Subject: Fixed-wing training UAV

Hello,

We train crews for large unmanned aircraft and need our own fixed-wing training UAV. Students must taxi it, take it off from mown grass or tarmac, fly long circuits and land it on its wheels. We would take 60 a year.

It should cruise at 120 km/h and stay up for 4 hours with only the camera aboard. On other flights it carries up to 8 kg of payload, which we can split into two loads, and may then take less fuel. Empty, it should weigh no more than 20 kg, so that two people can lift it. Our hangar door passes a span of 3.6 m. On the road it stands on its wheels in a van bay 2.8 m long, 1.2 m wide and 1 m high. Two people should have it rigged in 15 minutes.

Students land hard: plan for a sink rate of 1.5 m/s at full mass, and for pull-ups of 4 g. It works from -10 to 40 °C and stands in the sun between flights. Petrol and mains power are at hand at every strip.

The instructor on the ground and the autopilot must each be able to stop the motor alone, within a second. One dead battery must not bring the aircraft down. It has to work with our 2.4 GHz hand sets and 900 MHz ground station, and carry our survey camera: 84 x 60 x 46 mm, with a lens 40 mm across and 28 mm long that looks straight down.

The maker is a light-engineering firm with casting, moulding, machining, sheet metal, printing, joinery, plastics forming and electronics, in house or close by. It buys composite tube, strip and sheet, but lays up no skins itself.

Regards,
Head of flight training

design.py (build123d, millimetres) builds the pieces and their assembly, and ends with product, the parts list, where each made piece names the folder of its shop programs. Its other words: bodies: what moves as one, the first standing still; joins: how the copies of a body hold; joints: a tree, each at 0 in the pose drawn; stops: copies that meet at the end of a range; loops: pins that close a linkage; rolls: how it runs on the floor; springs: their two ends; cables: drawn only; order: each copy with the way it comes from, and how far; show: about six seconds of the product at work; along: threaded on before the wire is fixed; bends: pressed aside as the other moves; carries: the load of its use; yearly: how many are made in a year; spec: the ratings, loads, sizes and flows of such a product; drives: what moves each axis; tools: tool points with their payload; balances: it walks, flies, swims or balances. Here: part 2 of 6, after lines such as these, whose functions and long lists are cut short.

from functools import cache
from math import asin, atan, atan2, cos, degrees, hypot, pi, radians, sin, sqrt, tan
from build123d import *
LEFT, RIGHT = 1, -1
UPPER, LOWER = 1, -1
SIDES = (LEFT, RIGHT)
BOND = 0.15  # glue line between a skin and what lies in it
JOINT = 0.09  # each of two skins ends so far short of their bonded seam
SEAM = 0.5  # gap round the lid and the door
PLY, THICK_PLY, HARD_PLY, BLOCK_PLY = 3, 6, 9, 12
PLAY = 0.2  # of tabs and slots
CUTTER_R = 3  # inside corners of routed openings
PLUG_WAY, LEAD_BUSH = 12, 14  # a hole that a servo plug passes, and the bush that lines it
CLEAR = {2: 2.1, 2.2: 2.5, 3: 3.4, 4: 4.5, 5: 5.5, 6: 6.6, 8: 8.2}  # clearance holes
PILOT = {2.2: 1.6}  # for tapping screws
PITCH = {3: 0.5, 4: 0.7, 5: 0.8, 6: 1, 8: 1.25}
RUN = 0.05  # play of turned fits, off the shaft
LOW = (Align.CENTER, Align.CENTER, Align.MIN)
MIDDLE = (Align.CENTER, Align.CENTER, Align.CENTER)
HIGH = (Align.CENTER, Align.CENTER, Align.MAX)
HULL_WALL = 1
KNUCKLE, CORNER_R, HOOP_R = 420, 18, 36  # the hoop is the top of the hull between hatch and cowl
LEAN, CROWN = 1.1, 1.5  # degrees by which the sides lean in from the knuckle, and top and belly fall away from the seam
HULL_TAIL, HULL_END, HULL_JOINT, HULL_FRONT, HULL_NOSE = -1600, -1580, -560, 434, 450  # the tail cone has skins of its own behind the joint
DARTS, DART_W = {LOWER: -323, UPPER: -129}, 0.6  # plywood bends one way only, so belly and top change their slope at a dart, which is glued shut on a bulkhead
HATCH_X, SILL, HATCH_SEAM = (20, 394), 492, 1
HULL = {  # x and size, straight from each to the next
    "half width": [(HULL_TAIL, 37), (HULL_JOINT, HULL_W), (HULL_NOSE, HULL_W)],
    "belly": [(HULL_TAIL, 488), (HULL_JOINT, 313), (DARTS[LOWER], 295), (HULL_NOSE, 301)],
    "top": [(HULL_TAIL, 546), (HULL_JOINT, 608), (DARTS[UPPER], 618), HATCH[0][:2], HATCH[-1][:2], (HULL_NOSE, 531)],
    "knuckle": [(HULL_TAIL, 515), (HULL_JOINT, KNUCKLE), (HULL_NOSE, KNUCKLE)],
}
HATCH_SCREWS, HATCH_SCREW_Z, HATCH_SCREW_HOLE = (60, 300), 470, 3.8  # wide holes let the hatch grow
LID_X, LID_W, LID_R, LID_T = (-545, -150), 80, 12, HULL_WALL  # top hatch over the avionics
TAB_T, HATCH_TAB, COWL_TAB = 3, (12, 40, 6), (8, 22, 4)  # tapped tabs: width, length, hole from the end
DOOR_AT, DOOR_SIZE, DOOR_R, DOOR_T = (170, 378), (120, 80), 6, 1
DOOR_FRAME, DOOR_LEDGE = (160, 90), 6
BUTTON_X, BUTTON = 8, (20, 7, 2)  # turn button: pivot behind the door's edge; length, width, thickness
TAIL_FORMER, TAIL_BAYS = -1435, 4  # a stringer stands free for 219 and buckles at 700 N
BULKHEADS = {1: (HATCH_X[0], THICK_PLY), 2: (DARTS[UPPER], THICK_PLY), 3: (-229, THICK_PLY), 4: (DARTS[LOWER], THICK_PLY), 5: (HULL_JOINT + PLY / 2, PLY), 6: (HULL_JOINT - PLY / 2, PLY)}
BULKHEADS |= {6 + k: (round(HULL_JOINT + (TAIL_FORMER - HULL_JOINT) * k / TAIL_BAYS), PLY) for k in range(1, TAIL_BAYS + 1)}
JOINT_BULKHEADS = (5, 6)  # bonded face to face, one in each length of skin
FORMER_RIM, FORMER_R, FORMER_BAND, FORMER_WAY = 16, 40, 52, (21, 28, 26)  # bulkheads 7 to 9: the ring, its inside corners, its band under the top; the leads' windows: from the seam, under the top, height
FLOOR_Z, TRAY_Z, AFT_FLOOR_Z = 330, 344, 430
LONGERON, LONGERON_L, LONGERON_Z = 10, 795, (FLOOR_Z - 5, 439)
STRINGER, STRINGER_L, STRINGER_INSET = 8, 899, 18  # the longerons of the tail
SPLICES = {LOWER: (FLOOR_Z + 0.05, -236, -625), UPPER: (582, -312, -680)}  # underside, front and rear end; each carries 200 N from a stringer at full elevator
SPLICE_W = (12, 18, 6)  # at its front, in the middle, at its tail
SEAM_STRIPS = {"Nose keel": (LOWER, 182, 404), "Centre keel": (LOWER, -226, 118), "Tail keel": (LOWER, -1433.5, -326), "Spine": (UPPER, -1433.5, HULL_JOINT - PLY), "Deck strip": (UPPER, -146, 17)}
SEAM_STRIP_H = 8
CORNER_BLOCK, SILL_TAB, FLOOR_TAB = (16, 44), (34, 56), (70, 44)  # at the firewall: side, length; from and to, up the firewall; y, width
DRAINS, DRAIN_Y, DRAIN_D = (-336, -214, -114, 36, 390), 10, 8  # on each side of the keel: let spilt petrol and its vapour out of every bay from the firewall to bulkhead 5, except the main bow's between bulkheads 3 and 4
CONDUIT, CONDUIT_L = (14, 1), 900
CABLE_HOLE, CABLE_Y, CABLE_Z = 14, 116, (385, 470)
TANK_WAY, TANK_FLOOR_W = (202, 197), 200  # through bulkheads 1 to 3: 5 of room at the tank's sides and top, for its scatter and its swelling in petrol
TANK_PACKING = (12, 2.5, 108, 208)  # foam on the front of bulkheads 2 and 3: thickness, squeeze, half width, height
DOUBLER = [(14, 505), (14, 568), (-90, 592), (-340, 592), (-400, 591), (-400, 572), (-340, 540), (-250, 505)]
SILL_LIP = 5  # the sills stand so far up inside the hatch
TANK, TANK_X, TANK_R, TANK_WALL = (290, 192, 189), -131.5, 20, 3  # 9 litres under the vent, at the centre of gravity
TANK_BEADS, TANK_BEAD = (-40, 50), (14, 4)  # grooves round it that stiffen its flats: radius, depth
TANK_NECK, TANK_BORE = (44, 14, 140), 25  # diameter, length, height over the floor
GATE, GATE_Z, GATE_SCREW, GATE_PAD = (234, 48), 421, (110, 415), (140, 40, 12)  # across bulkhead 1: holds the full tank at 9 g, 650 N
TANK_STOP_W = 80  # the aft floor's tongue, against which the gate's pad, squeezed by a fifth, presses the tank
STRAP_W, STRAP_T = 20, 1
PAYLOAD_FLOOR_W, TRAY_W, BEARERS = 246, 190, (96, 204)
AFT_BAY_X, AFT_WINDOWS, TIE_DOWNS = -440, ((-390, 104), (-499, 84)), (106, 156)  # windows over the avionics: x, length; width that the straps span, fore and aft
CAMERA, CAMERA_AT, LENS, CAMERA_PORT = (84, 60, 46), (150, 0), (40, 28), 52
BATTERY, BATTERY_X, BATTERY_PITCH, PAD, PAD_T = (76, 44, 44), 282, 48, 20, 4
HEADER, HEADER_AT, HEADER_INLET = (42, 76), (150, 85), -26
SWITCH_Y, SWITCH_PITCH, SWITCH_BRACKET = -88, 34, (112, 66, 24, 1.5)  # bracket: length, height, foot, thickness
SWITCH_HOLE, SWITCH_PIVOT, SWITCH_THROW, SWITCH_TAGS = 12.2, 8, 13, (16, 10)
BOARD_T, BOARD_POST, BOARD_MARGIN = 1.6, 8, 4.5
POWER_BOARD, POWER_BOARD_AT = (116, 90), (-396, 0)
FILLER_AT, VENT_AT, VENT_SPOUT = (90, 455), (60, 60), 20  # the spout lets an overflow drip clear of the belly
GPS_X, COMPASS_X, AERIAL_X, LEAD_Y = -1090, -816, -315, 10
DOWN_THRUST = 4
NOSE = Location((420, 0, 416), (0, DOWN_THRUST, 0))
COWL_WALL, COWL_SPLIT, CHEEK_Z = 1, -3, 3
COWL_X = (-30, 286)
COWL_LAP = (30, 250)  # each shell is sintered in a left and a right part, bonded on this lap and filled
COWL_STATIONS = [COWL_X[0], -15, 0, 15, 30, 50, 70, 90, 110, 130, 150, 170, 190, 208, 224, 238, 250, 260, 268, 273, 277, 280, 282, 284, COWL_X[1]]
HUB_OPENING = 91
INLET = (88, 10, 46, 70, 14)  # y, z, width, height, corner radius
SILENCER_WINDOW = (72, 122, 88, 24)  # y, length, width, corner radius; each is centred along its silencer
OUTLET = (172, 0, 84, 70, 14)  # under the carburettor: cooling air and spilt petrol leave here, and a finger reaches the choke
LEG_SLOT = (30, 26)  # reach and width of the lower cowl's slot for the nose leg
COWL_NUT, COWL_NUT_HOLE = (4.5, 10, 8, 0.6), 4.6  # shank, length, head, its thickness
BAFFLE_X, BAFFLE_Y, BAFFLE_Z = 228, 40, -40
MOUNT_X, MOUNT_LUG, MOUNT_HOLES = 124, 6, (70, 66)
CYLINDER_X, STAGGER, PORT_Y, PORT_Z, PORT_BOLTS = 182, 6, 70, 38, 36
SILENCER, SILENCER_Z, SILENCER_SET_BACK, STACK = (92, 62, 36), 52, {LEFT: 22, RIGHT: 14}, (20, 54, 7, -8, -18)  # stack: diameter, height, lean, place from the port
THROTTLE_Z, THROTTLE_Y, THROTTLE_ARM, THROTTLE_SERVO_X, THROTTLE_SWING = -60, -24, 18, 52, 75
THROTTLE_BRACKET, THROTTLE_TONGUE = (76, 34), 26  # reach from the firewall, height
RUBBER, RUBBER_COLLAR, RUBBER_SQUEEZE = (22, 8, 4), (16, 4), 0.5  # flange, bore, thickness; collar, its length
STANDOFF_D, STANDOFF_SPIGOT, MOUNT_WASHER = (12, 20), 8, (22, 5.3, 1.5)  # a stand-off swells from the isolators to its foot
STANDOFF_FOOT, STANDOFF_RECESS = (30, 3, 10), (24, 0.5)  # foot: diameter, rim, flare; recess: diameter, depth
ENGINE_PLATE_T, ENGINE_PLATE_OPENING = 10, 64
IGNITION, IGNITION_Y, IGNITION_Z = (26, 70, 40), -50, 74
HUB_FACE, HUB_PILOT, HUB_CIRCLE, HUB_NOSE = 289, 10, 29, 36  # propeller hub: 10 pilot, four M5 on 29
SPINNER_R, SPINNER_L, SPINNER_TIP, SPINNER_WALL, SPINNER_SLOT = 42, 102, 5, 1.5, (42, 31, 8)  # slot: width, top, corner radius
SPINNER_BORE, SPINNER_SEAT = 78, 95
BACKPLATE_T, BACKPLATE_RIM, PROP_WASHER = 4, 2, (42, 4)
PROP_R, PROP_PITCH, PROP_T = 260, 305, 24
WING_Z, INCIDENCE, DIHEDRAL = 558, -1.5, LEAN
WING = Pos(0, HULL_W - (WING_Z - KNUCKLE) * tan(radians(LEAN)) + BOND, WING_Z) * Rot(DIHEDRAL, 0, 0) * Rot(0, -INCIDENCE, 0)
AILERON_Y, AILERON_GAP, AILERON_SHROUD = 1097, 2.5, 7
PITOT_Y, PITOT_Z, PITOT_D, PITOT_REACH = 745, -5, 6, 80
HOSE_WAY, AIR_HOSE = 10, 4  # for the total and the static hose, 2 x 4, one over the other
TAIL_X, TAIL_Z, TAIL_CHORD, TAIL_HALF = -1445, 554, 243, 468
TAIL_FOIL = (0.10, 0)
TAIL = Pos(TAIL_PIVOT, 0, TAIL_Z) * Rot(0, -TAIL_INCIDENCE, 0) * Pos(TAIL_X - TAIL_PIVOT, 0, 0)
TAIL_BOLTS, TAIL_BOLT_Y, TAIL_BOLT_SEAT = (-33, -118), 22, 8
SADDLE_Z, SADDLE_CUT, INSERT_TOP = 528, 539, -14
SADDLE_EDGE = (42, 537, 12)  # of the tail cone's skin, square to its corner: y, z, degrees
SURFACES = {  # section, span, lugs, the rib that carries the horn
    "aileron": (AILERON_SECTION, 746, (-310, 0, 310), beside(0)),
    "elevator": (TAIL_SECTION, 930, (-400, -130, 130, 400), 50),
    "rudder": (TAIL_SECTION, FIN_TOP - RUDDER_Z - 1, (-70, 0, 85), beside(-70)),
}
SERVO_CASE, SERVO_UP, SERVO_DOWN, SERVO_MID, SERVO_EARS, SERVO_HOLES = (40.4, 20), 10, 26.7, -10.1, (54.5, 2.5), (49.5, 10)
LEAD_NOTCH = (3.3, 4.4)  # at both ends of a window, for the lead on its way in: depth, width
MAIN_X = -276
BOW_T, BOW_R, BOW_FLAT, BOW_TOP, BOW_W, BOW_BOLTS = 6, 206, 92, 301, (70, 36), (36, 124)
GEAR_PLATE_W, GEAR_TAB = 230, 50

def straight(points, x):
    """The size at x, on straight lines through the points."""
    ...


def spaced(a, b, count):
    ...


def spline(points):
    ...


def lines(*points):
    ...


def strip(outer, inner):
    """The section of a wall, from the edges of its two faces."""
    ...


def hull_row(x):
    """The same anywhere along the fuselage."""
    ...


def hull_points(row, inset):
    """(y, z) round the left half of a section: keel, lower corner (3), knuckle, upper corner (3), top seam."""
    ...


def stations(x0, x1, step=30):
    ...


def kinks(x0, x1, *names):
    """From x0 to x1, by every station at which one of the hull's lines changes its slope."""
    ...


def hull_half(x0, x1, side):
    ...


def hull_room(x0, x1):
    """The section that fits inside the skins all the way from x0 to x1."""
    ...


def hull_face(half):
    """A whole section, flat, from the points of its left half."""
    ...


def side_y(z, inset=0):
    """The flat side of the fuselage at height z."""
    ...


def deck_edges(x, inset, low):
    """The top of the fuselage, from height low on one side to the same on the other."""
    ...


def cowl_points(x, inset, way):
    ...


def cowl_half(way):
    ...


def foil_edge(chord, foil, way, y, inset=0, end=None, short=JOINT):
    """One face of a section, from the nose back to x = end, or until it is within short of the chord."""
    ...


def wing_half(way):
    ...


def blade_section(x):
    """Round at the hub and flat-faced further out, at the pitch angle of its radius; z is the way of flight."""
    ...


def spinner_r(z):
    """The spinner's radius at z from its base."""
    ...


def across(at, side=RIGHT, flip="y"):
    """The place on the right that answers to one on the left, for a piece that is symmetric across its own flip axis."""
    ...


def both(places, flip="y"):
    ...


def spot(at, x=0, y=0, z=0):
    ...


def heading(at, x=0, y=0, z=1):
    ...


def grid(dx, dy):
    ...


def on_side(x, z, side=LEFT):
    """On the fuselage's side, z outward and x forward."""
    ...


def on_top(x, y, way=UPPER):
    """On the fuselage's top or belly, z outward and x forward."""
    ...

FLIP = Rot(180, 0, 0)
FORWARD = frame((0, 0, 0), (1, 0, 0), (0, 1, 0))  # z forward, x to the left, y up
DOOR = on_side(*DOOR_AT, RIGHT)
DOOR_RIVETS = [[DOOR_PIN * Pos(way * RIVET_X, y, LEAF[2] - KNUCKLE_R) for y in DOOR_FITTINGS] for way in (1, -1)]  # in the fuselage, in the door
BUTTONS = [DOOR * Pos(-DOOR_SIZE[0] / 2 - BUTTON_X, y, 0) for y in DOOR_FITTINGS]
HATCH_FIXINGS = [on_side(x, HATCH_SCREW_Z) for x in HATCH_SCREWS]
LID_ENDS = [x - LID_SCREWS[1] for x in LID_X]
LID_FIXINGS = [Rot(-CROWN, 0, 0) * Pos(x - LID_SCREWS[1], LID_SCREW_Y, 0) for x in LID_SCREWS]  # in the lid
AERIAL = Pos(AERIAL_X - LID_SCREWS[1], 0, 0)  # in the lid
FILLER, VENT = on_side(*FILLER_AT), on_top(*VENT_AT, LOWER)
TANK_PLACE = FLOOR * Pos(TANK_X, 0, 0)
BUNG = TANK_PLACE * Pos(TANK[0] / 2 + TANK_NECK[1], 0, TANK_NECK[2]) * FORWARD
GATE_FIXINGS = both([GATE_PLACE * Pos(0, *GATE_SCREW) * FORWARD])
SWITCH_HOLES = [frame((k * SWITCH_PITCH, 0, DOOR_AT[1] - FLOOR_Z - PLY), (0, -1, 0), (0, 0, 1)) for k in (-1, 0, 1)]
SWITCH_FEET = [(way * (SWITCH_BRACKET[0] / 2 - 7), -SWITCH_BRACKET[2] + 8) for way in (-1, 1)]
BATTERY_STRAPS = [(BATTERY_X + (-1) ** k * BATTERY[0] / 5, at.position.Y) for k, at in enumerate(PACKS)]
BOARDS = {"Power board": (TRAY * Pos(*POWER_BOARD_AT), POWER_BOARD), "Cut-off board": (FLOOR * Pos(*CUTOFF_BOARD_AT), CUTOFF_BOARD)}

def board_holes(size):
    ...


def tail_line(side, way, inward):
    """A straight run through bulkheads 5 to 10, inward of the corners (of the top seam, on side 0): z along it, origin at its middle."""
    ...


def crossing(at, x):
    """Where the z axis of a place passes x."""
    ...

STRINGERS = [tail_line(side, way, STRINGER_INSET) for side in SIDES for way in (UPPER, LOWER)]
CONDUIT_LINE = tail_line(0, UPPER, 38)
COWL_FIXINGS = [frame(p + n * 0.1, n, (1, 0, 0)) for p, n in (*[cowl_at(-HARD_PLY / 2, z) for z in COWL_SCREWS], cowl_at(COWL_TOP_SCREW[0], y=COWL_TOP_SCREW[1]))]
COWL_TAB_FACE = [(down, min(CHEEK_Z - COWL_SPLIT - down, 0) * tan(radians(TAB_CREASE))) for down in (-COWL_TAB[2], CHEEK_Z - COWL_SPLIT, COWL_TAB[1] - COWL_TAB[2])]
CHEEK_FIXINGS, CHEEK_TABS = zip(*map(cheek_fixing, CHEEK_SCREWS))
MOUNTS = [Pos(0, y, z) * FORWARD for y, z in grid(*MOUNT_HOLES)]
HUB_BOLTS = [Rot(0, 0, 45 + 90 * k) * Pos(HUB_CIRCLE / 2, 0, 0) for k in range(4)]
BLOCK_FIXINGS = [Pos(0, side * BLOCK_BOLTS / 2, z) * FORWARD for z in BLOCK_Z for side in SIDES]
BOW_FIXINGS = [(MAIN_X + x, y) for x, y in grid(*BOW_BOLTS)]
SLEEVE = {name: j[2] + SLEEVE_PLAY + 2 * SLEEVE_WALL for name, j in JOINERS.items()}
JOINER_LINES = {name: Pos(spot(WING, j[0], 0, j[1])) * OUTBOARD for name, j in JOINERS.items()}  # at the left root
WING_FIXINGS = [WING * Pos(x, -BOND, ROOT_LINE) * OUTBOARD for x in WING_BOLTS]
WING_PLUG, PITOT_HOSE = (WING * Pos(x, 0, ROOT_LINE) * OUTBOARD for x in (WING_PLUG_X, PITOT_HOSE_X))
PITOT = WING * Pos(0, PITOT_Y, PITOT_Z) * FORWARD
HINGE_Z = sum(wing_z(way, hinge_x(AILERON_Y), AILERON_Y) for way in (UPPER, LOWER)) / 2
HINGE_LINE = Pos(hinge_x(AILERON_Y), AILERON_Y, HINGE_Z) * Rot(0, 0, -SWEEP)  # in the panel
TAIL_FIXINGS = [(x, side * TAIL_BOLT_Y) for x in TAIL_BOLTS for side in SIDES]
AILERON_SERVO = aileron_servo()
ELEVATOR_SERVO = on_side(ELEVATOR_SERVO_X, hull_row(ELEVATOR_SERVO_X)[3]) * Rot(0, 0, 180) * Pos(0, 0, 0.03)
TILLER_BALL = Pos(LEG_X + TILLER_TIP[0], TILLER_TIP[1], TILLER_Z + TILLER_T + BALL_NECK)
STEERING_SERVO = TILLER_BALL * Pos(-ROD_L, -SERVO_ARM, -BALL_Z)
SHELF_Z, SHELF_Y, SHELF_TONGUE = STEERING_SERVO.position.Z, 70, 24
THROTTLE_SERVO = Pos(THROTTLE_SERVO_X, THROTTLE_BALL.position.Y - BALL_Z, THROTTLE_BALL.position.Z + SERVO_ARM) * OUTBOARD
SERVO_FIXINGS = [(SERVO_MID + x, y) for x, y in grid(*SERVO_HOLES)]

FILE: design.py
# ---------------------------------------------------------------- features

def patch(x0, x1, y0, y1, r=0):
    """A rectangle between its edges, with round corners."""
    with BuildSketch() as sketch:
        with Locations(((x0 + x1) / 2, (y0 + y1) / 2)):
            RectangleRounded(abs(x1 - x0), abs(y1 - y0), r) if r else Rectangle(abs(x1 - x0), abs(y1 - y0))
    return sketch.face()


def centred(x, y, w, h, r=0):
    return patch(x - w / 2, x + w / 2, y - h / 2, y + h / 2, r)


def disc(x, y, d):
    return Face(Wire.make_circle(d / 2, Plane((x, y, 0))))


def figure(points, r=0):
    """A polygon, with round corners."""
    turn = sum(a[0] * b[1] - a[1] * b[0] for a, b in zip(points, [*points[1:], points[0]]))
    with BuildSketch() as sketch:
        Polygon(*(points if turn > 0 else points[::-1]), align=None)
        if r:
            fillet(sketch.vertices(), r)
    return sketch.face()


def link(*circles):
    """The outline round circles (x, y, r), given anticlockwise."""
    turns = [atan2(b[1] - a[1], b[0] - a[0]) - pi / 2 + asin((a[2] - b[2]) / hypot(b[0] - a[0], b[1] - a[1])) for a, b in zip(circles, circles[1:] + circles[:1])]
    rim = lambda c, a: Vector(c[0] + c[2] * cos(a), c[1] + c[2] * sin(a))
    edges = []
    for k, c in enumerate(circles):
        a, b = turns[k - 1], turns[k]
        edges += [Edge.make_three_point_arc(rim(c, a), rim(c, a + (b - a) % (2 * pi) / 2), rim(c, b)), *lines(rim(c, b), rim(circles[(k + 1) % len(circles)], b))]
    return Face(Wire(edges))


def through(at, face, low, high):
    """What a cutter takes: the face, laid on a place, from low to high along its z."""
    return Solid.extrude(face.moved(Pos(0, 0, low)), (0, 0, high - low)).moved(at)


def bores(holes):
    """Drilled holes (place, diameter, depth), which enter along -z."""
    return [Solid.make_cylinder(d / 2, depth + 4, Plane(at * Pos(0, 0, -depth))) for at, d, depth in holes]


def tapped(at, d, depth):
    """A blind thread along -z, with its core hole three pitches deeper."""
    core, floor = (d - PITCH[d]) / 2, -depth - 3 * PITCH[d]
    return Solid.revolve(figure([(0, 0), (d / 2, 0), (d / 2, -depth), (core, -depth), (core, floor), (0, floor - 0.6 * core)]), 360, Axis.Y).moved(at * Rot(90, 0, 0))


def plate(outline, thickness, cuts=(), plane=Plane.XY, middle=False, holes=()):
    """A flat piece: outline (one face or several) less cuts, on the plane or about it."""
    with BuildPart() as piece:
        with BuildSketch(plane.offset(-thickness / 2 * middle)):
            add(outline)
            if cuts:
                add(list(cuts), mode=Mode.SUBTRACT)
        extrude(amount=thickness, dir=plane.z_dir)
        if holes:
            add(bores(holes), mode=Mode.SUBTRACT)
    return piece.part


def turned(profile, cuts=()):
    """A round piece from its half section (r, z)."""
    with BuildPart() as piece:
        with BuildSketch(Plane.XZ):
            add(figure(profile))
        revolve(axis=Axis.Z)
        if cuts:
            add(list(cuts), mode=Mode.SUBTRACT)
    return piece.part


def tube(outside, bore, length, align=LOW):
    with BuildPart() as piece:
        Cylinder(outside / 2, length, align=align)
        if bore:
            Cylinder(bore / 2, length, align=align, mode=Mode.SUBTRACT)
    return piece.part


def bar(*size):
    with BuildPart() as piece:
        Box(*size)
    return piece.part


def shell(form, openings=(), holes=(), side=LEFT):
    """A skin less its openings (place, face, low, high) and drilled holes; the right one is the left's mirror image."""
    with BuildPart() as piece:
        add(form)
        if openings or holes:
            add([through(*o) for o in openings] + bores(holes), mode=Mode.SUBTRACT)
        if side == RIGHT:
            mirror(about=Plane.XZ, mode=Mode.REPLACE)
    return piece.part


SIDE_VIEW, FRONT_VIEW, PLAN = Plane.XZ.location, Plane.YZ.location, Location()
SERVO_WINDOW = (centred(SERVO_MID, 0, SERVO_CASE[0] + 1, SERVO_CASE[1] + 1, 1.6) + centred(SERVO_MID, 0, SERVO_CASE[0] + 1 + 2 * LEAD_NOTCH[0], LEAD_NOTCH[1], 1.6)).face()


def servo_holes(at):
    return [(at * Pos(x, y, 0), CLEAR[2.2], 3) for x, y in SERVO_FIXINGS]


def servo_cuts(at=PLAN):
    return [f.moved(at) for f in (SERVO_WINDOW, *[disc(x, y, PILOT[2.2]) for x, y in SERVO_FIXINGS])]


# ---------------------------------------------------------------- fuselage

def fuselage_openings(side):
    nose = [(p.X, p.Z) for p in (spot(NOSE, x, 0, z) for x, z in ((0, -150), (60, -150), (60, 150), (0, 150)))]
    joiner, (y, z) = JOINER_LINES["main"].position, hull_points(hull_row(MAIN_X), 0)[2]
    notch = [(-5, z + 10), (y - 10, z + 10), (y + 20, z - 20), (-5, z - 20)]  # to the middle of the corner
    openings = {
        "nose": (SIDE_VIEW, figure(nose), -150, 150),
        "hatch": (SIDE_VIEW, patch(HATCH_X[0] - HATCH_SEAM, HATCH_X[1] + HATCH_SEAM, SILL - HATCH_SEAM, 650, CUTTER_R), -150, 150),
        "main joiner": (SIDE_VIEW, disc(joiner.X, joiner.Z, SLEEVE["main"] + PLAY), -150, 150),
        "lid": (PLAN, patch(LID_X[0] - SEAM, LID_X[1] + SEAM, -LID_W - SEAM, LID_W + SEAM, LID_R + SEAM), 590, 650),
        "bow": (FRONT_VIEW, figure([(side * y, z) for y, z in notch]), MAIN_X - BOW_W[0] / 2 - 1, MAIN_X + BOW_W[0] / 2 + 1),
        "camera": (PLAN, disc(*CAMERA_AT, CAMERA_PORT), 280, 310),
    }
    for way, x in DARTS.items():  # in the corner, each flap ends square to its own bend
        name, half = "top" if way == UPPER else "belly", hull_points(hull_row(x), 0)
        root, flat, reach = half[4 + way][1] - way, half[4 + 3 * way][0] - 1, 2 * CORNER_R
        (back, aft), (front, fore) = ((x + dx, (straight(HULL[name], x + dx) - straight(HULL[name], x)) / dx) for dx in (-DART_W / 2, DART_W / 2))
        wedge = figure([(back, root), (front, root), (front - way * fore * reach, root + way * reach), (back - way * aft * reach, root + way * reach)])
        openings[f"{name} dart"] = (SIDE_VIEW, patch(back, front, root + way * CORNER_R / 2, root + way * reach), -150, 150)
        openings[f"{name} corner"] = (SIDE_VIEW, wedge, *sorted((-side * 150, -side * flat)))
    if side == RIGHT:
        openings["door"] = (SIDE_VIEW, centred(*DOOR_AT, DOOR_SIZE[0] + 2 * SEAM, DOOR_SIZE[1] + 2 * SEAM, DOOR_R + SEAM), 100, 150)
    return openings


def fuselage_holes(side):
    out = lambda at: at * Pos(0, 0, 0.5)
    holes = [(JOINER_LINES["rear"], SLEEVE["rear"] + 0.25, 4), (WING_PLUG, 17, 4), *[(at, CLEAR[6], 4) for at in WING_FIXINGS]]
    holes += [(out(at), HATCH_SCREW_HOLE, 4) for at in HATCH_FIXINGS] + [(NOSE * at, COWL_NUT_HOLE, 6) for at in COWL_FIXINGS]
    holes += [(on_top(x, DRAIN_Y, LOWER), DRAIN_D, 4) for x in DRAINS]
    holes = [(across(at, side), d, depth) for at, d, depth in holes]
    if side == LEFT:
        return holes + [(PITOT_HOSE, HOSE_WAY, 4), (FILLER, 10.1, 4), (VENT, 6.1, 4)]
    return holes + [(at, CLEAR[2], 4) for at in DOOR_RIVETS[0]] + [(at, CLEAR[3], 4) for at in BUTTONS]


def make_fuselage_half(side):
    return shell(hull_half(HULL_JOINT + JOINT, HULL_FRONT, side), fuselage_openings(side).values(), fuselage_holes(side))


def tail_cone_openings(side):
    y, z, tilt = SADDLE_EDGE
    openings = {"saddle": (Pos(0, side * y, z) * Rot(side * tilt, 0, 0) * SIDE_VIEW, patch(HULL_END - 30, TAIL_X + 3, 0, 60, 7), -80, 80)}
    return openings | ({"servo": (SIDE_VIEW, SERVO_WINDOW.moved(Pos(spot(ELEVATOR_SERVO).X, spot(ELEVATOR_SERVO).Z) * Rot(0, 0, 180)), -80, 0)} if side == LEFT else {})


def tail_cone_holes(side):
    return [*servo_holes(ELEVATOR_SERVO), *[(on_top(x, LEAD_Y), PLUG_WAY, 4) for x in (GPS_X, COMPASS_X)]] if side == LEFT else []


def make_tail_cone_half(side):
    return shell(hull_half(HULL_END, HULL_JOINT - JOINT, side), tail_cone_openings(side).values(), tail_cone_holes(side))


def make_hatch():
    return shell(Solid.make_loft([strip(deck_edges(x, 0, SILL), deck_edges(x, HULL_WALL, SILL)) for x in stations(*HATCH_X)]))


LID_OUTLINE = patch(*LID_ENDS, -LID_W, LID_W, LID_R)


def make_lid():
    ridge = [(y, -abs(y) * tan(radians(CROWN))) for y in (-LID_W - 1, 0, LID_W + 1)]
    with BuildPart() as lid:
        with BuildSketch(Plane.YZ.offset(LID_ENDS[0])):
            add(figure(ridge + [(y, z - LID_T) for y, z in ridge[::-1]]))
        extrude(amount=LID_ENDS[1] - LID_ENDS[0])
        add(through(PLAN, LID_OUTLINE, -10, 10), mode=Mode.INTERSECT)
        add(bores([(at, CLEAR[3], 3) for at in both(LID_FIXINGS)] + [(AERIAL, CLEAR[6], 3)]), mode=Mode.SUBTRACT)
    return lid.part


def make_hatch_tab():
    """The captive nut of hatch, lid and switch bracket: a tapped strip, bonded on behind."""
    width, length, hole = HATCH_TAB
    return plate(patch(-hole, length - hole, -width / 2, width / 2, 2), TAB_T, [disc(0, 0, 3)], Plane.XY.offset(-TAB_T))


def make_door():
    rivets = [(DOOR.inverse() * at).position for at in DOOR_RIVETS[1]]
    return plate(centred(0, 0, *DOOR_SIZE, DOOR_R), DOOR_T, [disc(p.X, p.Y, CLEAR[2]) for p in rivets], Plane.XY.offset(-DOOR_T))


def make_door_frame():
    holes = [((DOOR.inverse() * at).position, d) for places, d in ((DOOR_RIVETS[0], CLEAR[2]), (BUTTONS, CLEAR[3])) for at in places]
    way = centred(0, 0, DOOR_SIZE[0] - 2 * DOOR_LEDGE, DOOR_SIZE[1] - 2 * DOOR_LEDGE, DOOR_R)
    return plate(centred(0, 0, *DOOR_FRAME, 4), PLY, [way, *[disc(p.X, p.Y, d) for p, d in holes]], Plane.XY.offset(-PLY))


def make_turn_button():
    length, width, thickness = BUTTON
    return plate(link((0, 0, width / 2 + 1), (length - width - 1, 0, width / 2 - 1)), thickness, [disc(0, 0, 3.1)])


def seam_z(way, x, depth=0):
    """The face of a seam strip that lies against the skins, or a line so deep in it."""
    return hull_row(x)[2 if way == UPPER else 1] - way * (HULL_WALL + BOND + THICK_PLY / 2 * tan(radians(CROWN)) + depth)


def make_seam_strip(name):
    """Backs the seam between the two halves, which are both bonded to it."""
    way, x0, x1 = SEAM_STRIPS[name]
    front = lambda depth: min(x1 - 0.05, behind_firewall(seam_z(way, x1, depth)))
    outer, inner = (lines(*[(x, seam_z(way, x, depth)) for x in kinks(x0 + 0.05, front(depth), "top" if way == UPPER else "belly")]) for depth in (0, SEAM_STRIP_H))
    return plate(Face(strip(outer, inner)), THICK_PLY, plane=Plane.XZ, middle=True)


def stringer_y(way, x):
    """The inboard face of a left stringer."""
    at = tail_line(LEFT, way, STRINGER_INSET)
    return crossing(at, x).Y - (STRINGER / 2 + 0.05) * hypot(1, heading(at).Y / heading(at).X)


def splice_y(way, x):
    """A left splice's outer edge: along the skin, or along the doubler where that reaches."""
    w, _, _, knuckle = hull_row(x)[:4]
    lean = max(abs(SPLICES[way][0] + dz - knuckle) for dz in (0, THICK_PLY)) * tan(radians(LEAN))
    return w - lean - HULL_WALL - BOND - (PLY + 0.02) * (way == UPPER and x >= min(x for x, _ in DOUBLER) - 1)


def make_splice(way):
    """Carries a stringer's load across the lid's bay: the lower one laps onto the longeron, the upper one onto the doubler."""
    _, front, rear = SPLICES[way]
    step, knee = min(x for x, _ in DOUBLER) - 1, BULKHEADS[5][0] + 12
    outer = [(rear, stringer_y(way, rear)), (knee, stringer_y(way, knee)), *[(x, splice_y(way, x)) for x in (knee + 36, knee + 88, step - 4, step, front)]]
    tail = stringer_y(way, rear) - SPLICE_W[2]
    inner = [(front, splice_y(way, front) - SPLICE_W[0]), (BULKHEADS[4][0] - 6, splice_y(way, front) - SPLICE_W[0]), (knee + 88, splice_y(way, knee + 88) - SPLICE_W[1]), (knee, tail), (rear, tail)]
    return plate(figure(outer + inner), THICK_PLY, middle=True)


def bulkhead_cuts(k):
    x, thick = BULKHEADS[k]
    cuts = []
    for way, x0, x1 in SEAM_STRIPS.values():
        if x0 < x < x1:
            floor = way * min(way * seam_z(way, x + dx, SEAM_STRIP_H + 0.05) for dx in (-thick / 2, thick / 2))
            cuts.append(patch(-(THICK_PLY + PLAY) / 2, (THICK_PLY + PLAY) / 2, floor, floor + way * 20))
    for way, (z, front, rear) in SPLICES.items():
        if rear < x < front:
            y0, y1 = (splice_y(way, front) - SPLICE_W[0], 140) if k == 4 else (stringer_y(way, rear) - SPLICE_W[2], stringer_y(way, x) + 1)
            cuts += [patch(side * (y0 - PLAY / 2), side * y1, z - PLAY / 2, z + THICK_PLY + PLAY / 2) for side in SIDES]
    if k == 1:
        cuts += [disc(at.position.Y, at.position.Z, TEE_NUTS[4][2] + 0.3) for at in GATE_FIXINGS]
    if k <= 4:
        for side in SIDES:
            cuts += [patch(side * (longeron_y(z) - LONGERON / 2 - PLAY / 2), side * 140, z - LONGERON / 2 - PLAY / 2, z + LONGERON / 2 + PLAY / 2) for z in LONGERON_Z]
            cuts += [disc(side * CABLE_Y, z, CABLE_HOLE) for z in CABLE_Z]
            if k > 1:
                low, high = min(z for _, z in DOUBLER) - PLAY, max(z for _, z in DOUBLER) + PLAY
                inset = HULL_WALL + BOND + PLY + 0.1
                cuts.append(figure([(side * side_y(low, inset), low), (side * 140, low), (side * 140, high), (side * side_y(high, inset), high)]))
            if k > 2:
                cuts.append(patch(side * (BOW_BOLTS[1] - GEAR_TAB - PLAY) / 2, side * (BOW_BOLTS[1] + GEAR_TAB + PLAY) / 2, 280, BOW_TOP + BLOCK_PLY))
    else:
        for at in STRINGERS:
            p, along = crossing(at, x), heading(at)
            cuts.append(centred(p.Y, p.Z, *[STRINGER * hypot(1, v / along.X) + thick * abs(v / along.X) + PLAY + 0.1 for v in (along.Y, along.Z)]))
        cuts.append(disc(0, crossing(CONDUIT_LINE, x).Z, CONDUIT[0] + PLAY + thick * abs(heading(CONDUIT_LINE).Z)))
    if k <= 3:
        return cuts + [patch(-TANK_WAY[0] / 2, TANK_WAY[0] / 2, FLOOR_Z, FLOOR_Z + TANK_WAY[1], 0.8), patch(-90, 90, 543, 582 if k == 1 else 598, 14)]
    if 6 < k < max(BULKHEADS):
        (w, belly, top), (inner, under, height) = hull_row(x)[:3], FORMER_WAY
        low, high = belly + FORMER_RIM, top - FORMER_BAND
        cuts += [patch(side * inner, side * (w - STRINGER_INSET - STRINGER - 3), top - under - height / 2, top - under + height / 2, 8) for side in SIDES]
        return cuts + [patch(FORMER_RIM - w, w - FORMER_RIM, low, high, min(FORMER_R, (high - low) / 2 - 1))]
    half = TRAY_W / 2 + 4
    return cuts + {
        4: [patch(-half, half, TRAY_Z, AFT_FLOOR_Z - 14, 3), patch(-half, half, AFT_FLOOR_Z, 596, 3)],
        **dict.fromkeys(JOINT_BULKHEADS, [patch(-half, half, TRAY_Z, AFT_FLOOR_Z - 14, 3), patch(-half, half, AFT_FLOOR_Z, 552, 3), *[centred(side * 46, 578, 56, 26, 10) for side in SIDES]]),
        10: [patch(-22, 22, 472, 500, 8)],
    }[k]


def make_bulkhead(k):
    x, thick = BULKHEADS[k]
    return plate(hull_face(hull_points(hull_room(x - thick / 2, x + thick / 2), HULL_WALL + (BOND if k < 5 else JOINT / 2))), thick, bulkhead_cuts(k), Plane.YZ, middle=True)


def make_tail_post():
    outline = hull_face(hull_points(hull_room(HULL_END, HULL_END + PLY), HULL_WALL + BOND))
    return plate(outline, PLY, [patch(-60, 60, SADDLE_CUT, 600)], Plane.YZ)


COWL_NUT_HOLES = [(at, COWL_NUT_HOLE, COWL_NUT[1] + 2) for at in both(COWL_FIXINGS)]
FUEL_WAY, IGNITION_WAY, THROTTLE_WAY = (62, -66), (-72, 34), (-92, -50)  # holes in the firewall
FLOOR_TAB_X = spot(NOSE, 0, 0, FLOOR_Z - NOSE.position.Z).X - 0.2


def sill_y(z):
    """The sill's inner face, at a height on the firewall."""
    return side_y(spot(NOSE, -HARD_PLY, 0, z).Z, HULL_WALL + BOND + PLY + 0.06)


def make_corner_block():
    """Between a sill and the firewall."""
    return bar(CORNER_BLOCK[0], CORNER_BLOCK[0], CORNER_BLOCK[1])


def floor_slots():
    """In the firewall, for the payload floor's tabs."""
    low, high = (spot(NOSE.inverse(), x, 0, z).Z for x, z in ((behind_firewall(FLOOR_Z), FLOOR_Z - 0.1), (FLOOR_TAB_X, FLOOR_Z + PLY + 0.1)))
    return [centred(side * FLOOR_TAB[0], (low + high) / 2, FLOOR_TAB[1] + 3, high - low, 1.6) for side in SIDES]


def make_firewall():
    """In the nose's frame."""
    row = hull_room(spot(NOSE, 0, 0, -115).X, spot(NOSE, 0, 0, 120).X)
    outline = hull_face([(y, (z - NOSE.position.Z) / cos(radians(DOWN_THRUST))) for y, z in hull_points(row, HULL_WALL + BOND)])
    cuts = [disc(at.position.Y, at.position.Z, RUBBER_COLLAR[0] - PLAY) for at in MOUNTS] + [disc(at.position.Y, at.position.Z, CLEAR[4]) for at in BLOCK_FIXINGS]
    cuts += [centred(TILLER_BALL.position.Y - 2, TILLER_BALL.position.Z, 20, 12, 5), *[disc(*way, LEAD_BUSH) for way in (FUEL_WAY, IGNITION_WAY, THROTTLE_WAY)]]
    cuts.append(centred(THROTTLE_SERVO.position.Y - THICK_PLY / 2, THROTTLE_SERVO.position.Z, THICK_PLY + 2 * PLAY, THROTTLE_TONGUE + PLAY))
    for side in SIDES:
        cuts += [centred(side * (SHELF_Y - SHELF_TONGUE / 2), SHELF_Z - THICK_PLY / 2, SHELF_TONGUE + PLAY, THICK_PLY + 2 * PLAY)]
        cuts += [centred(IGNITION_Y + side * (IGNITION[1] + HARD_PLY) / 2, IGNITION_Z, HARD_PLY, STRAP_W + 2)]
        cuts += [patch(side * sill_y(SILL_TAB[1]), side * 140, SILL_TAB[0] - PLAY / 2, SILL_TAB[1] + PLAY / 2)]
    return plate(outline, HARD_PLY, cuts + floor_slots(), Plane.YZ.offset(-HARD_PLY), holes=COWL_NUT_HOLES)


def make_steering_shelf():
    """In the nose's frame."""
    inner, servo = SHELF_Y - SHELF_TONGUE, STEERING_SERVO.position
    half = [(-24, 0), (-24, inner), (0, inner), (0, SHELF_Y), (-HARD_PLY, SHELF_Y), (-HARD_PLY, SHELF_Y + 4), (-30, SHELF_Y + 4), (-92, 26)]
    return plate(figure(half[1:] + [(x, -y) for x, y in half[:0:-1]]), THICK_PLY, servo_cuts(Pos(servo.X, servo.Y)), Plane.XY.offset(-THICK_PLY))


def behind_firewall(z):
    """The x at which what butts on the firewall ends, at height z."""
    return NOSE.position.X - HARD_PLY / cos(radians(DOWN_THRUST)) + (z - NOSE.position.Z) * tan(radians(DOWN_THRUST)) - 0.1


def longeron_y(z):
    return min(side_y(z + dz, HULL_WALL + 0.1) for dz in (-LONGERON / 2, LONGERON / 2)) - LONGERON / 2


def make_longeron():
    return bar(LONGERON_L, LONGERON, LONGERON)


def make_bearer():
    """Under the payload floor, from longeron to longeron."""
    return bar(LONGERON, round(2 * longeron_y(LONGERON_Z[0]) - LONGERON - PLAY, 1), LONGERON)


def make_stringer():
    return bar(STRINGER, STRINGER, STRINGER_L)


def make_conduit():
    """For the tail's servo leads."""
    return tube(CONDUIT[0], CONDUIT[0] - 2 * CONDUIT[1], CONDUIT_L, MIDDLE)


def make_doubler():
    """Inside the left wing root, about the side's plane; x forward, y down."""
    on = lambda at, d: disc(*tuple((DOUBLER_PLACE.inverse() * at).position)[:2], d)
    cuts = [on(at, SLEEVE[name] + 2 * PLAY) for name, at in JOINER_LINES.items()] + [on(at, CLEAR[6]) for at in WING_FIXINGS] + [on(WING_PLUG, 17), on(PITOT_HOSE, HOSE_WAY)]
    cuts += [centred(x, WING_Z - 527, 60, 20, 9) for x in (-40, -180)]
    return plate(figure([(x, WING_Z - z) for x, z in DOUBLER], 4), PLY, cuts, middle=True)


DOUBLER_PLACE = on_side(0, WING_Z) * Pos(0, 0, -HULL_WALL - BOND - PLY / 2)


def make_sill():
    """Stiffens the hatch's edge and ties the firewall to bulkhead 1; in the doubler's frame."""
    low, high = LONGERON_Z[1] + LONGERON / 2 + BOND, SILL + SILL_LIP
    back = BULKHEADS[1][0] + BULKHEADS[1][1] / 2 + 0.1
    tab = [(p.X, p.Z) for p in (spot(NOSE, x, 0, SILL_TAB[k]) for x, k in ((-HARD_PLY - 0.1, 0), (-0.1, 0), (-0.1, 1), (-HARD_PLY - 0.1, 1)))]
    outline = figure([(x, WING_Z - z) for x, z in ((back, low), (behind_firewall(low), low), *tab, (behind_firewall(high), high), (back, high))])
    notches = [centred(x, WING_Z - high, HATCH_TAB[0] + 2, 2 * (high - HATCH_SCREW_Z + HATCH_TAB[2] + 1), 3) for x in HATCH_SCREWS]
    return plate(outline, PLY, [*notches, disc(FILLER_AT[0], WING_Z - FILLER_AT[1], 11)], middle=True)


def make_gear_plate():
    """Keyed between bulkheads 3 and 4."""
    (front, thick), (back, _) = BULKHEADS[3], BULKHEADS[4]
    tabs = [centred((front + back) / 2, side * BOW_BOLTS[1] / 2, front - back + thick, GEAR_TAB) for side in SIDES]
    outline = [centred((front + back) / 2, 0, front - back - thick - PLAY, GEAR_PLATE_W), *tabs]
    return plate(outline, BLOCK_PLY, [disc(x, y, 8) for x, y in BOW_FIXINGS])


def strap_slots(x, y, width, board=PLY):
    return [centred(x, y + side * (width + board + PLAY) / 2, STRAP_W + 2, board + PLAY) for side in SIDES]


def board_fixings(name):
    at, size = BOARDS[name]
    return [at * Pos(x, y, 0) for x, y in board_holes(size)]


CAMERA_STRAPS = [CAMERA_AT[0] + way * (CAMERA[0] - STRAP_W - 2) / 2 for way in (-1, 1)]

def make_tank_floor():
    x0, x1 = TANK_X - TANK[0] / 2 - 5, sum(BULKHEADS[1]) - THICK_PLY / 2
    return plate(patch(x0, x1, -TANK_FLOOR_W / 2, TANK_FLOOR_W / 2, 2), PLY, [centred(x, side * 46, 60, 62, 14) for x in (-178, -82) for side in SIDES], Plane.XY.offset(-PLY))


def make_payload_floor():
    x0, x1 = sum(BULKHEADS[1]) - THICK_PLY / 2 + PLAY, spot(NOSE, -HARD_PLY, 0, FLOOR_Z - NOSE.position.Z).X - BOND
    cuts = [disc(*CAMERA_AT, LENS[0] + 2), centred(62, 0, 46, 170, 14), centred(355, 45, 60, 110, 14), *strap_slots(*HEADER_AT, HEADER[0])]
    cuts += [slot for at in BATTERY_STRAPS for slot in strap_slots(*at, BATTERY[1])] + [slot for x in CAMERA_STRAPS for width in (CAMERA[1], TIE_DOWNS[0]) for slot in strap_slots(x, 0, width)]
    cuts += [disc(at.position.X, at.position.Y, CLEAR[3]) for at in board_fixings("Cut-off board")] + [disc(DOOR_AT[0] + x, SWITCH_Y + y, CLEAR[3]) for x, y in SWITCH_FEET]
    tabs = [patch(x1 - 5, FLOOR_TAB_X, side * (FLOOR_TAB[0] - FLOOR_TAB[1] / 2), side * (FLOOR_TAB[0] + FLOOR_TAB[1] / 2)) for side in SIDES]
    return plate([patch(x0, x1, -PAYLOAD_FLOOR_W / 2, PAYLOAD_FLOOR_W / 2, 2), *tabs], PLY, cuts, Plane.XY.offset(-PLY))


def make_aft_floor():
    """The rear payload bay's floor, under the lid; its tongue is the tank's rear stop."""
    outline = [patch(BULKHEADS[5][0] - 6, BULKHEADS[4][0] + 6, -TRAY_W / 2, TRAY_W / 2, 2), patch(BULKHEADS[4][0], TANK_X - TANK[0] / 2 - 0.1, -TANK_STOP_W / 2, TANK_STOP_W / 2, 2)]
    cuts = [centred(x, 0, length, TIE_DOWNS[1] - 20, 14) for x, length in AFT_WINDOWS] + [slot for x, _ in AFT_WINDOWS for slot in strap_slots(x, 0, TIE_DOWNS[1], THICK_PLY)]
    return plate(outline, THICK_PLY, [*cuts, centred(BULKHEADS[4][0] + 12, 0, 40, TANK_STOP_W - 30, 12)])


def make_tank_gate():
    return plate(centred(0, GATE_Z, *GATE, 4), HARD_PLY, [disc(at.position.Y, at.position.Z, CLEAR[4]) for at in GATE_FIXINGS], Plane.YZ)


def make_avionics_tray():
    cuts = [disc(at.position.X, at.position.Y, CLEAR[3]) for at in board_fixings("Power board")] + [centred(*POWER_BOARD_AT, 86, 64, 12), centred(-392, -70, 90, 26, 12)]
    return plate(patch(BULKHEADS[5][0] - 6, BULKHEADS[4][0] + 6, -TRAY_W / 2, TRAY_W / 2, 2), PLY, cuts, Plane.XY.offset(-PLY))


def make_saddle():
    """The tailplane's seat, bonded into the tail cone."""
    front, back = TAIL_FORMER - PLY / 2 - 0.1, HULL_END + PLY + 0.1
    half = lambda x: hull_row(x)[0] - HULL_WALL - 1
    with BuildPart() as saddle:
        add(Solid.make_loft([hull_face(hull_points(hull_row(x), HULL_WALL + BOND)).outer_wire().moved(Plane.YZ.offset(x).location) for x in (back, front)], ruled=True))
        split(bisect_by=Plane.XY.offset(SADDLE_Z))
        seat = foil_edge(TAIL_CHORD, TAIL_FOIL, LOWER, -80, -0.05, -150, 0).moved(TAIL)
        add(Solid.extrude(Face(Wire([seat, *lines(seat @ 1, seat @ 1 + Vector(0, 0, 40), seat @ 0 + Vector(0, 0, 30), seat @ 0)])), (0, 160, 0)), mode=Mode.SUBTRACT)
        with BuildSketch(Plane.XY.offset(SADDLE_Z)):
            add(patch(back + 5, front - 14, -TAIL_BOLT_Y + 6, TAIL_BOLT_Y - 6, 4))
            for side in SIDES:
                add(patch(front - 9, front + 1, side * 26, side * 70))
                add(figure([(-1455, side * (TAIL_BOLT_Y + 6)), (-1455, side * (half(-1455) - 4)), (-1535, side * (half(-1535) - 4)), (-1535, side * (TAIL_BOLT_Y + 6))], 2))
        extrude(amount=40, mode=Mode.SUBTRACT)
        with Locations(*[TAIL * Pos(x, y, INSERT_TOP) for x, y in TAIL_FIXINGS]):
            Cylinder(2.5, 20, align=HIGH, mode=Mode.SUBTRACT)
            Cylinder(3.5, 20, align=LOW, mode=Mode.SUBTRACT)
    return saddle.part


def tank_body(inset):
    length, width, height = (v - 2 * inset for v in TANK)
    with BuildPart() as body:
        with Locations((0, 0, TANK[2] / 2)):
            Box(length, width, height)
        fillet(body.edges(), TANK_R - inset)
        with Locations(Pos(0, 0, TANK_NECK[2]) * FORWARD):
            Cylinder(TANK_NECK[0] / 2 - inset, length / 2 + TANK_NECK[1], align=LOW)
        rings = body.edges().filter_by(GeomType.CIRCLE).filter_by(lambda e: e.is_closed).sort_by(Axis.X)
        fillet(rings[-1], 6 - inset)
        fillet(body.edges().filter_by(GeomType.CIRCLE).filter_by(lambda e: e.is_closed).sort_by(Axis.X)[0], 2 + inset)
        r, out = TANK_BEAD[0], TANK_BEAD[0] - TANK_BEAD[1]
        for x in TANK_BEADS:
            path = centred(0, TANK[2] / 2, TANK[1] + 2 * out, TANK[2] + 2 * out, TANK_R + out).outer_wire().moved(Plane.YZ.offset(x).location)
            add(Solid.sweep(Face(Wire.make_circle(r + inset, Plane(path @ 0, z_dir=path % 0))), path), mode=Mode.SUBTRACT)
    return body.part


def make_tank():
    with BuildPart() as tank:
        add(tank_body(0))
        add(tank_body(TANK_WALL), mode=Mode.SUBTRACT)
        add(bores([(TANK_PLACE.inverse() * BUNG, TANK_BORE, 6)]), mode=Mode.SUBTRACT)
    return tank.part


def make_tank_packing():
    """An arch that the tank's round corners push open as it slides aft."""
    thick, squeeze, half, height = TANK_PACKING
    inner, top = TANK[1] / 2 - squeeze, TANK[2] - squeeze
    return plate(patch(-half, half, 1, height, 2), thick, [patch(-inner, inner, -2 * TANK_R, top, TANK_R - squeeze)], Plane.YZ)


def bent(t, r, upright, foot):
    """The section of an angle: the upright stands on x 0 to t, the foot lies on y 0 to t and runs toward -x."""
    with BuildSketch() as angle:
        Polygon((t, 0), (t, upright), (0, upright), (0, t), (-foot, t), (-foot, 0), align=None)
        fillet(angle.vertices().sort_by_distance((t, 0))[0], r + t)
        fillet(angle.vertices().sort_by_distance((0, t))[0], r)
    return angle.face()


def make_switch_bracket():
    length, height, foot, t = SWITCH_BRACKET
    return plate(bent(t, t, height, foot), length, plane=Plane.YZ, middle=True, holes=[*[(at, SWITCH_HOLE, 4) for at in SWITCH_HOLES], *[(Pos(x, y, t), CLEAR[3], 4) for x, y in SWITCH_FEET]])


def make_pad(length, width, thickness=PAD_T):
    return plate(centred(0, 0, length, width, 3), thickness)


def make_board(size):
    return plate(centred(0, 0, *size, 3), BOARD_T, [disc(x, y, 3.2) for x, y in board_holes(size)])


# ---------------------------------------------------------------- cowl and propeller

def cowl_openings(way):
    openings = {"hub": (FRONT_VIEW, disc(0, 0, HUB_OPENING), 274, 300)}
    for side, name in zip(SIDES, ("left", "right")):
        openings[f"{name} inlet"] = (FRONT_VIEW, centred(side * INLET[0], *INLET[1:]), 236, 300)
        if way == UPPER:
            y, *size = SILENCER_WINDOW
            openings[f"{name} silencer"] = (PLAN, centred(CYLINDER_X + side * STAGGER - SILENCER_SET_BACK[side], side * y, *size), 30, 140)
    if way == LOWER:
        openings["leg"] = (PLAN, patch(COWL_X[0] - 20, LEG_SLOT[0], -LEG_SLOT[1] / 2, LEG_SLOT[1] / 2, 12), -150, -100)
        openings["outlet"] = (PLAN, centred(*OUTLET), -150, -100)
    return openings


def cowl_holes(way):
    holes = [(at, CLEAR[3], 3) for at in both(COWL_FIXINGS) if (at.position.Z > COWL_SPLIT) == (way == UPPER)]
    return holes + [(at, CLEAR[3], 3) for at in both(CHEEK_FIXINGS) if way == UPPER]


def cowl_lap(way):
    """Grows out of the left part and lies under the right one."""
    def section(x):
        middle = lambda inset: cowl_points(x, inset, way)[36:45]
        root, land, back = middle(COWL_WALL / 2)[:5], middle(COWL_WALL + BOND)[4:], middle(2 * COWL_WALL + BOND)
        root[-1] += Vector(0, 2 * JOINT, 0)
        land[0] += Vector(0, 2 * JOINT, 0)
        return strip([spline(root), *lines(root[-1], land[0]), spline(land)], [spline(back)])

    lap = Solid.make_loft([section(x) for x in COWL_STATIONS if COWL_LAP[0] <= x < COWL_LAP[1] + 25])
    return lap.split(Plane.YZ.offset(COWL_LAP[1]), Keep.BOTTOM)


def make_cowl(way, side):
    with BuildPart() as cowl:
        add(cowl_half(way))
        split(bisect_by=Plane((0, side * JOINT, 0), z_dir=(0, side, 0)))
        if side == LEFT:
            add(cowl_lap(way))
        add([through(*opening) for opening in cowl_openings(way).values()] + bores(cowl_holes(way)), mode=Mode.SUBTRACT)
    return cowl.part


def make_cowl_tab():
    """Bonded into the lower cowl, creased to lie on both halves and tapped for the upper one's screw."""
    with BuildPart() as tab:
        with BuildSketch(Plane.XZ):
            add(figure(COWL_TAB_FACE + [(x, z - TAB_T) for x, z in COWL_TAB_FACE[::-1]]))
        extrude(amount=COWL_TAB[0] / 2, both=True)
        Hole(1.5)
    return tab.part


def cowl_nut_profile():
    shank, length, head, thick = COWL_NUT
    return [(1.5, -length), (shank / 2 - 0.3, -length), (shank / 2, 0.3 - length), (shank / 2, -thick), (head / 2, -thick), (head / 2, 0), (1.5, 0)]


def make_cowl_nut():
    """Goes into the firewall's edge in wet epoxy; the cowl's screw draws it up, and it sets as the cowl's seat."""
    return turned(cowl_nut_profile())


def make_baffle():
    """Shuts the lower left cheek ahead of the cylinder, so that the air goes through the fins."""
    rim = [(p.Y, p.Z) for p in cowl_points(BAFFLE_X + PLY / 2, COWL_WALL + 2 * BOND, LOWER) if p.Y > BAFFLE_Y and p.Z < BAFFLE_Z]
    edge = spline(rim)
    return plate(Face(Wire([edge, *lines(edge @ 1, Vector(rim[-1][0], rim[0][1]), edge @ 0)])), PLY, plane=Plane.YZ, middle=True)


def make_throttle_bracket():
    """Keyed into the firewall, so that the servo is spared the engine's shake and heat. In the servo's frame."""
    (reach, height), x = THROTTLE_BRACKET, -THROTTLE_SERVO_X
    outline = [patch(x + 0.05, x + reach, -height / 2, height / 2, 2), patch(x - HARD_PLY, x + 4, -THROTTLE_TONGUE / 2, THROTTLE_TONGUE / 2)]
    return plate(outline, THICK_PLY, servo_cuts(), Plane.XY.offset(-THICK_PLY))


STANDOFF_GAP = RUBBER[2] - RUBBER_SQUEEZE
STANDOFF_Z = (-HARD_PLY - STANDOFF_GAP, STANDOFF_GAP, MOUNT_X - ENGINE_PLATE_T)  # spigot's end, flange, front
STANDOFF_THREAD = (13, 16)


def standoff_profile():
    back, flange, front = STANDOFF_Z
    spigot, rim, neck, root, foot, recess = (d / 2 for d in (STANDOFF_SPIGOT, RUBBER[0], *STANDOFF_D, STANDOFF_FOOT[0], STANDOFF_RECESS[0]))
    heel, floor = front - STANDOFF_FOOT[1], front - STANDOFF_RECESS[1]
    return [(0, back), (spigot - 0.4, back), (spigot, back + 0.4), (spigot, flange), (rim, flange), (rim, flange + 3), (neck, flange + 9),
            (root, heel - STANDOFF_FOOT[2]), (foot, heel), (foot, front - 0.5), (foot - 0.5, front), (recess, front), (recess, floor), (0, floor)]


def make_standoff():
    """The foot is recessed, so that it bears on its rim and can't rock on the engine plate."""
    return turned(standoff_profile(), [tapped(Pos(0, 0, STANDOFF_Z[0]) * FLIP, 5, STANDOFF_THREAD[0]), tapped(Pos(0, 0, STANDOFF_Z[2] - STANDOFF_RECESS[1]), 5, STANDOFF_THREAD[1])])


def make_engine_plate():
    """Ties the stand-offs' feet together, so that they don't twist the engine's lugs. In the nose's frame."""
    outline = centred(0, 0, *[pitch + STANDOFF_FOOT[0] for pitch in MOUNT_HOLES], STANDOFF_FOOT[0] / 2)
    cuts = [disc(0, 0, ENGINE_PLATE_OPENING), *[disc(y, z, CLEAR[5]) for y, z in grid(*MOUNT_HOLES)]]
    return plate(outline, ENGINE_PLATE_T, cuts, Plane.YZ.offset(STANDOFF_Z[2]))


def make_propeller():
    with BuildPart() as propeller:
        add(Solid.make_loft([blade_section(x) for x in spaced(-PROP_R, PROP_R, 53)]))
        Box(3 * PROP_R, PROP_R, PROP_T, mode=Mode.INTERSECT)
        Hole(HUB_PILOT / 2 + 0.05)
        with Locations(*HUB_BOLTS):
            Hole(CLEAR[5] / 2)
    return propeller.part


SPINNER_SPIGOT = SPINNER_R - 1.8


def spinner_profiles():
    """Outside from the base to the tip, and inside from the floor to the base, as (r, z)."""
    outside = [(spinner_r(z), z) for z in spaced(BACKPLATE_RIM, SPINNER_L, 11)]
    inside = [(spinner_r(z) - SPINNER_WALL * hypot(1, spinner_r(z) - spinner_r(z + 1)), z) for z in spaced(SPINNER_BORE, 16, 7)]
    return outside, inside + [(SPINNER_SPIGOT, 7)]


def make_spinner():
    outside, inside = spinner_profiles()
    width, top, r = SPINNER_SLOT
    with BuildPart() as spinner:
        with BuildSketch(Plane.XZ):
            with BuildLine():
                Spline(outside)
                Polyline(outside[-1], (0, SPINNER_L), (0, SPINNER_BORE), inside[0])
                Spline(inside)
                Polyline(inside[-1], (SPINNER_SPIGOT, BACKPLATE_RIM), outside[0])
            make_face()
        revolve(axis=Axis.Z)
        with Locations((0, 0, SPINNER_L)):
            CounterBoreHole(CLEAR[4] / 2, 3.75, SPINNER_L - SPINNER_SEAT)
        add(through(FRONT_VIEW, patch(-width / 2, width / 2, -2 * r, top, r), -60, 60), mode=Mode.SUBTRACT)
    return spinner.part


def backplate_profile():
    bore, spigot = HUB_PILOT / 2 + RUN / 2, SPINNER_SPIGOT - RUN
    return [(bore, 0), (SPINNER_R, 0), (SPINNER_R, BACKPLATE_RIM), (spigot, BACKPLATE_RIM), (spigot, BACKPLATE_T - 0.5), (spigot - 0.5, BACKPLATE_T), (bore, BACKPLATE_T)]


def make_backplate():
    return turned(backplate_profile(), bores([(at * Pos(0, 0, BACKPLATE_T), CLEAR[5], 6) for at in HUB_BOLTS]))


def make_propeller_washer():
    return plate(disc(0, 0, PROP_WASHER[0]), PROP_WASHER[1], [disc(0, 0, HUB_PILOT + 0.3), *[disc(at.position.X, at.position.Y, CLEAR[5]) for at in HUB_BOLTS]])


# ---------------------------------------------------------------- wings

def wing_openings(way):
    openings = {"aileron": (Pos(0, 0, -HINGE_Z) * HINGE_LINE, patch(-130, AILERON_SHROUD, -SURFACES["aileron"][1] / 2 - AILERON_GAP, 420, CUTTER_R), -50, 50)}
    return openings | ({"servo": (AILERON_SERVO, SERVO_WINDOW, -4, 4)} if way == LOWER else {})


def wing_holes(way, side):
    if way == UPPER:
        return []
    return servo_holes(AILERON_SERVO) + ([(WING.inverse() * PITOT, PITOT_D + PLAY, 9)] if side == LEFT else [])


def make_wing_skin(way, side):
    return shell(wing_half(way), wing_openings(way).values(), wing_holes(way, side), side)


def joiner_in_panel(name, y):
    at = WING.inverse() * JOINER_LINES[name]
    return at.position + heading(at) * ((y - at.position.Y) / heading(at).Y)
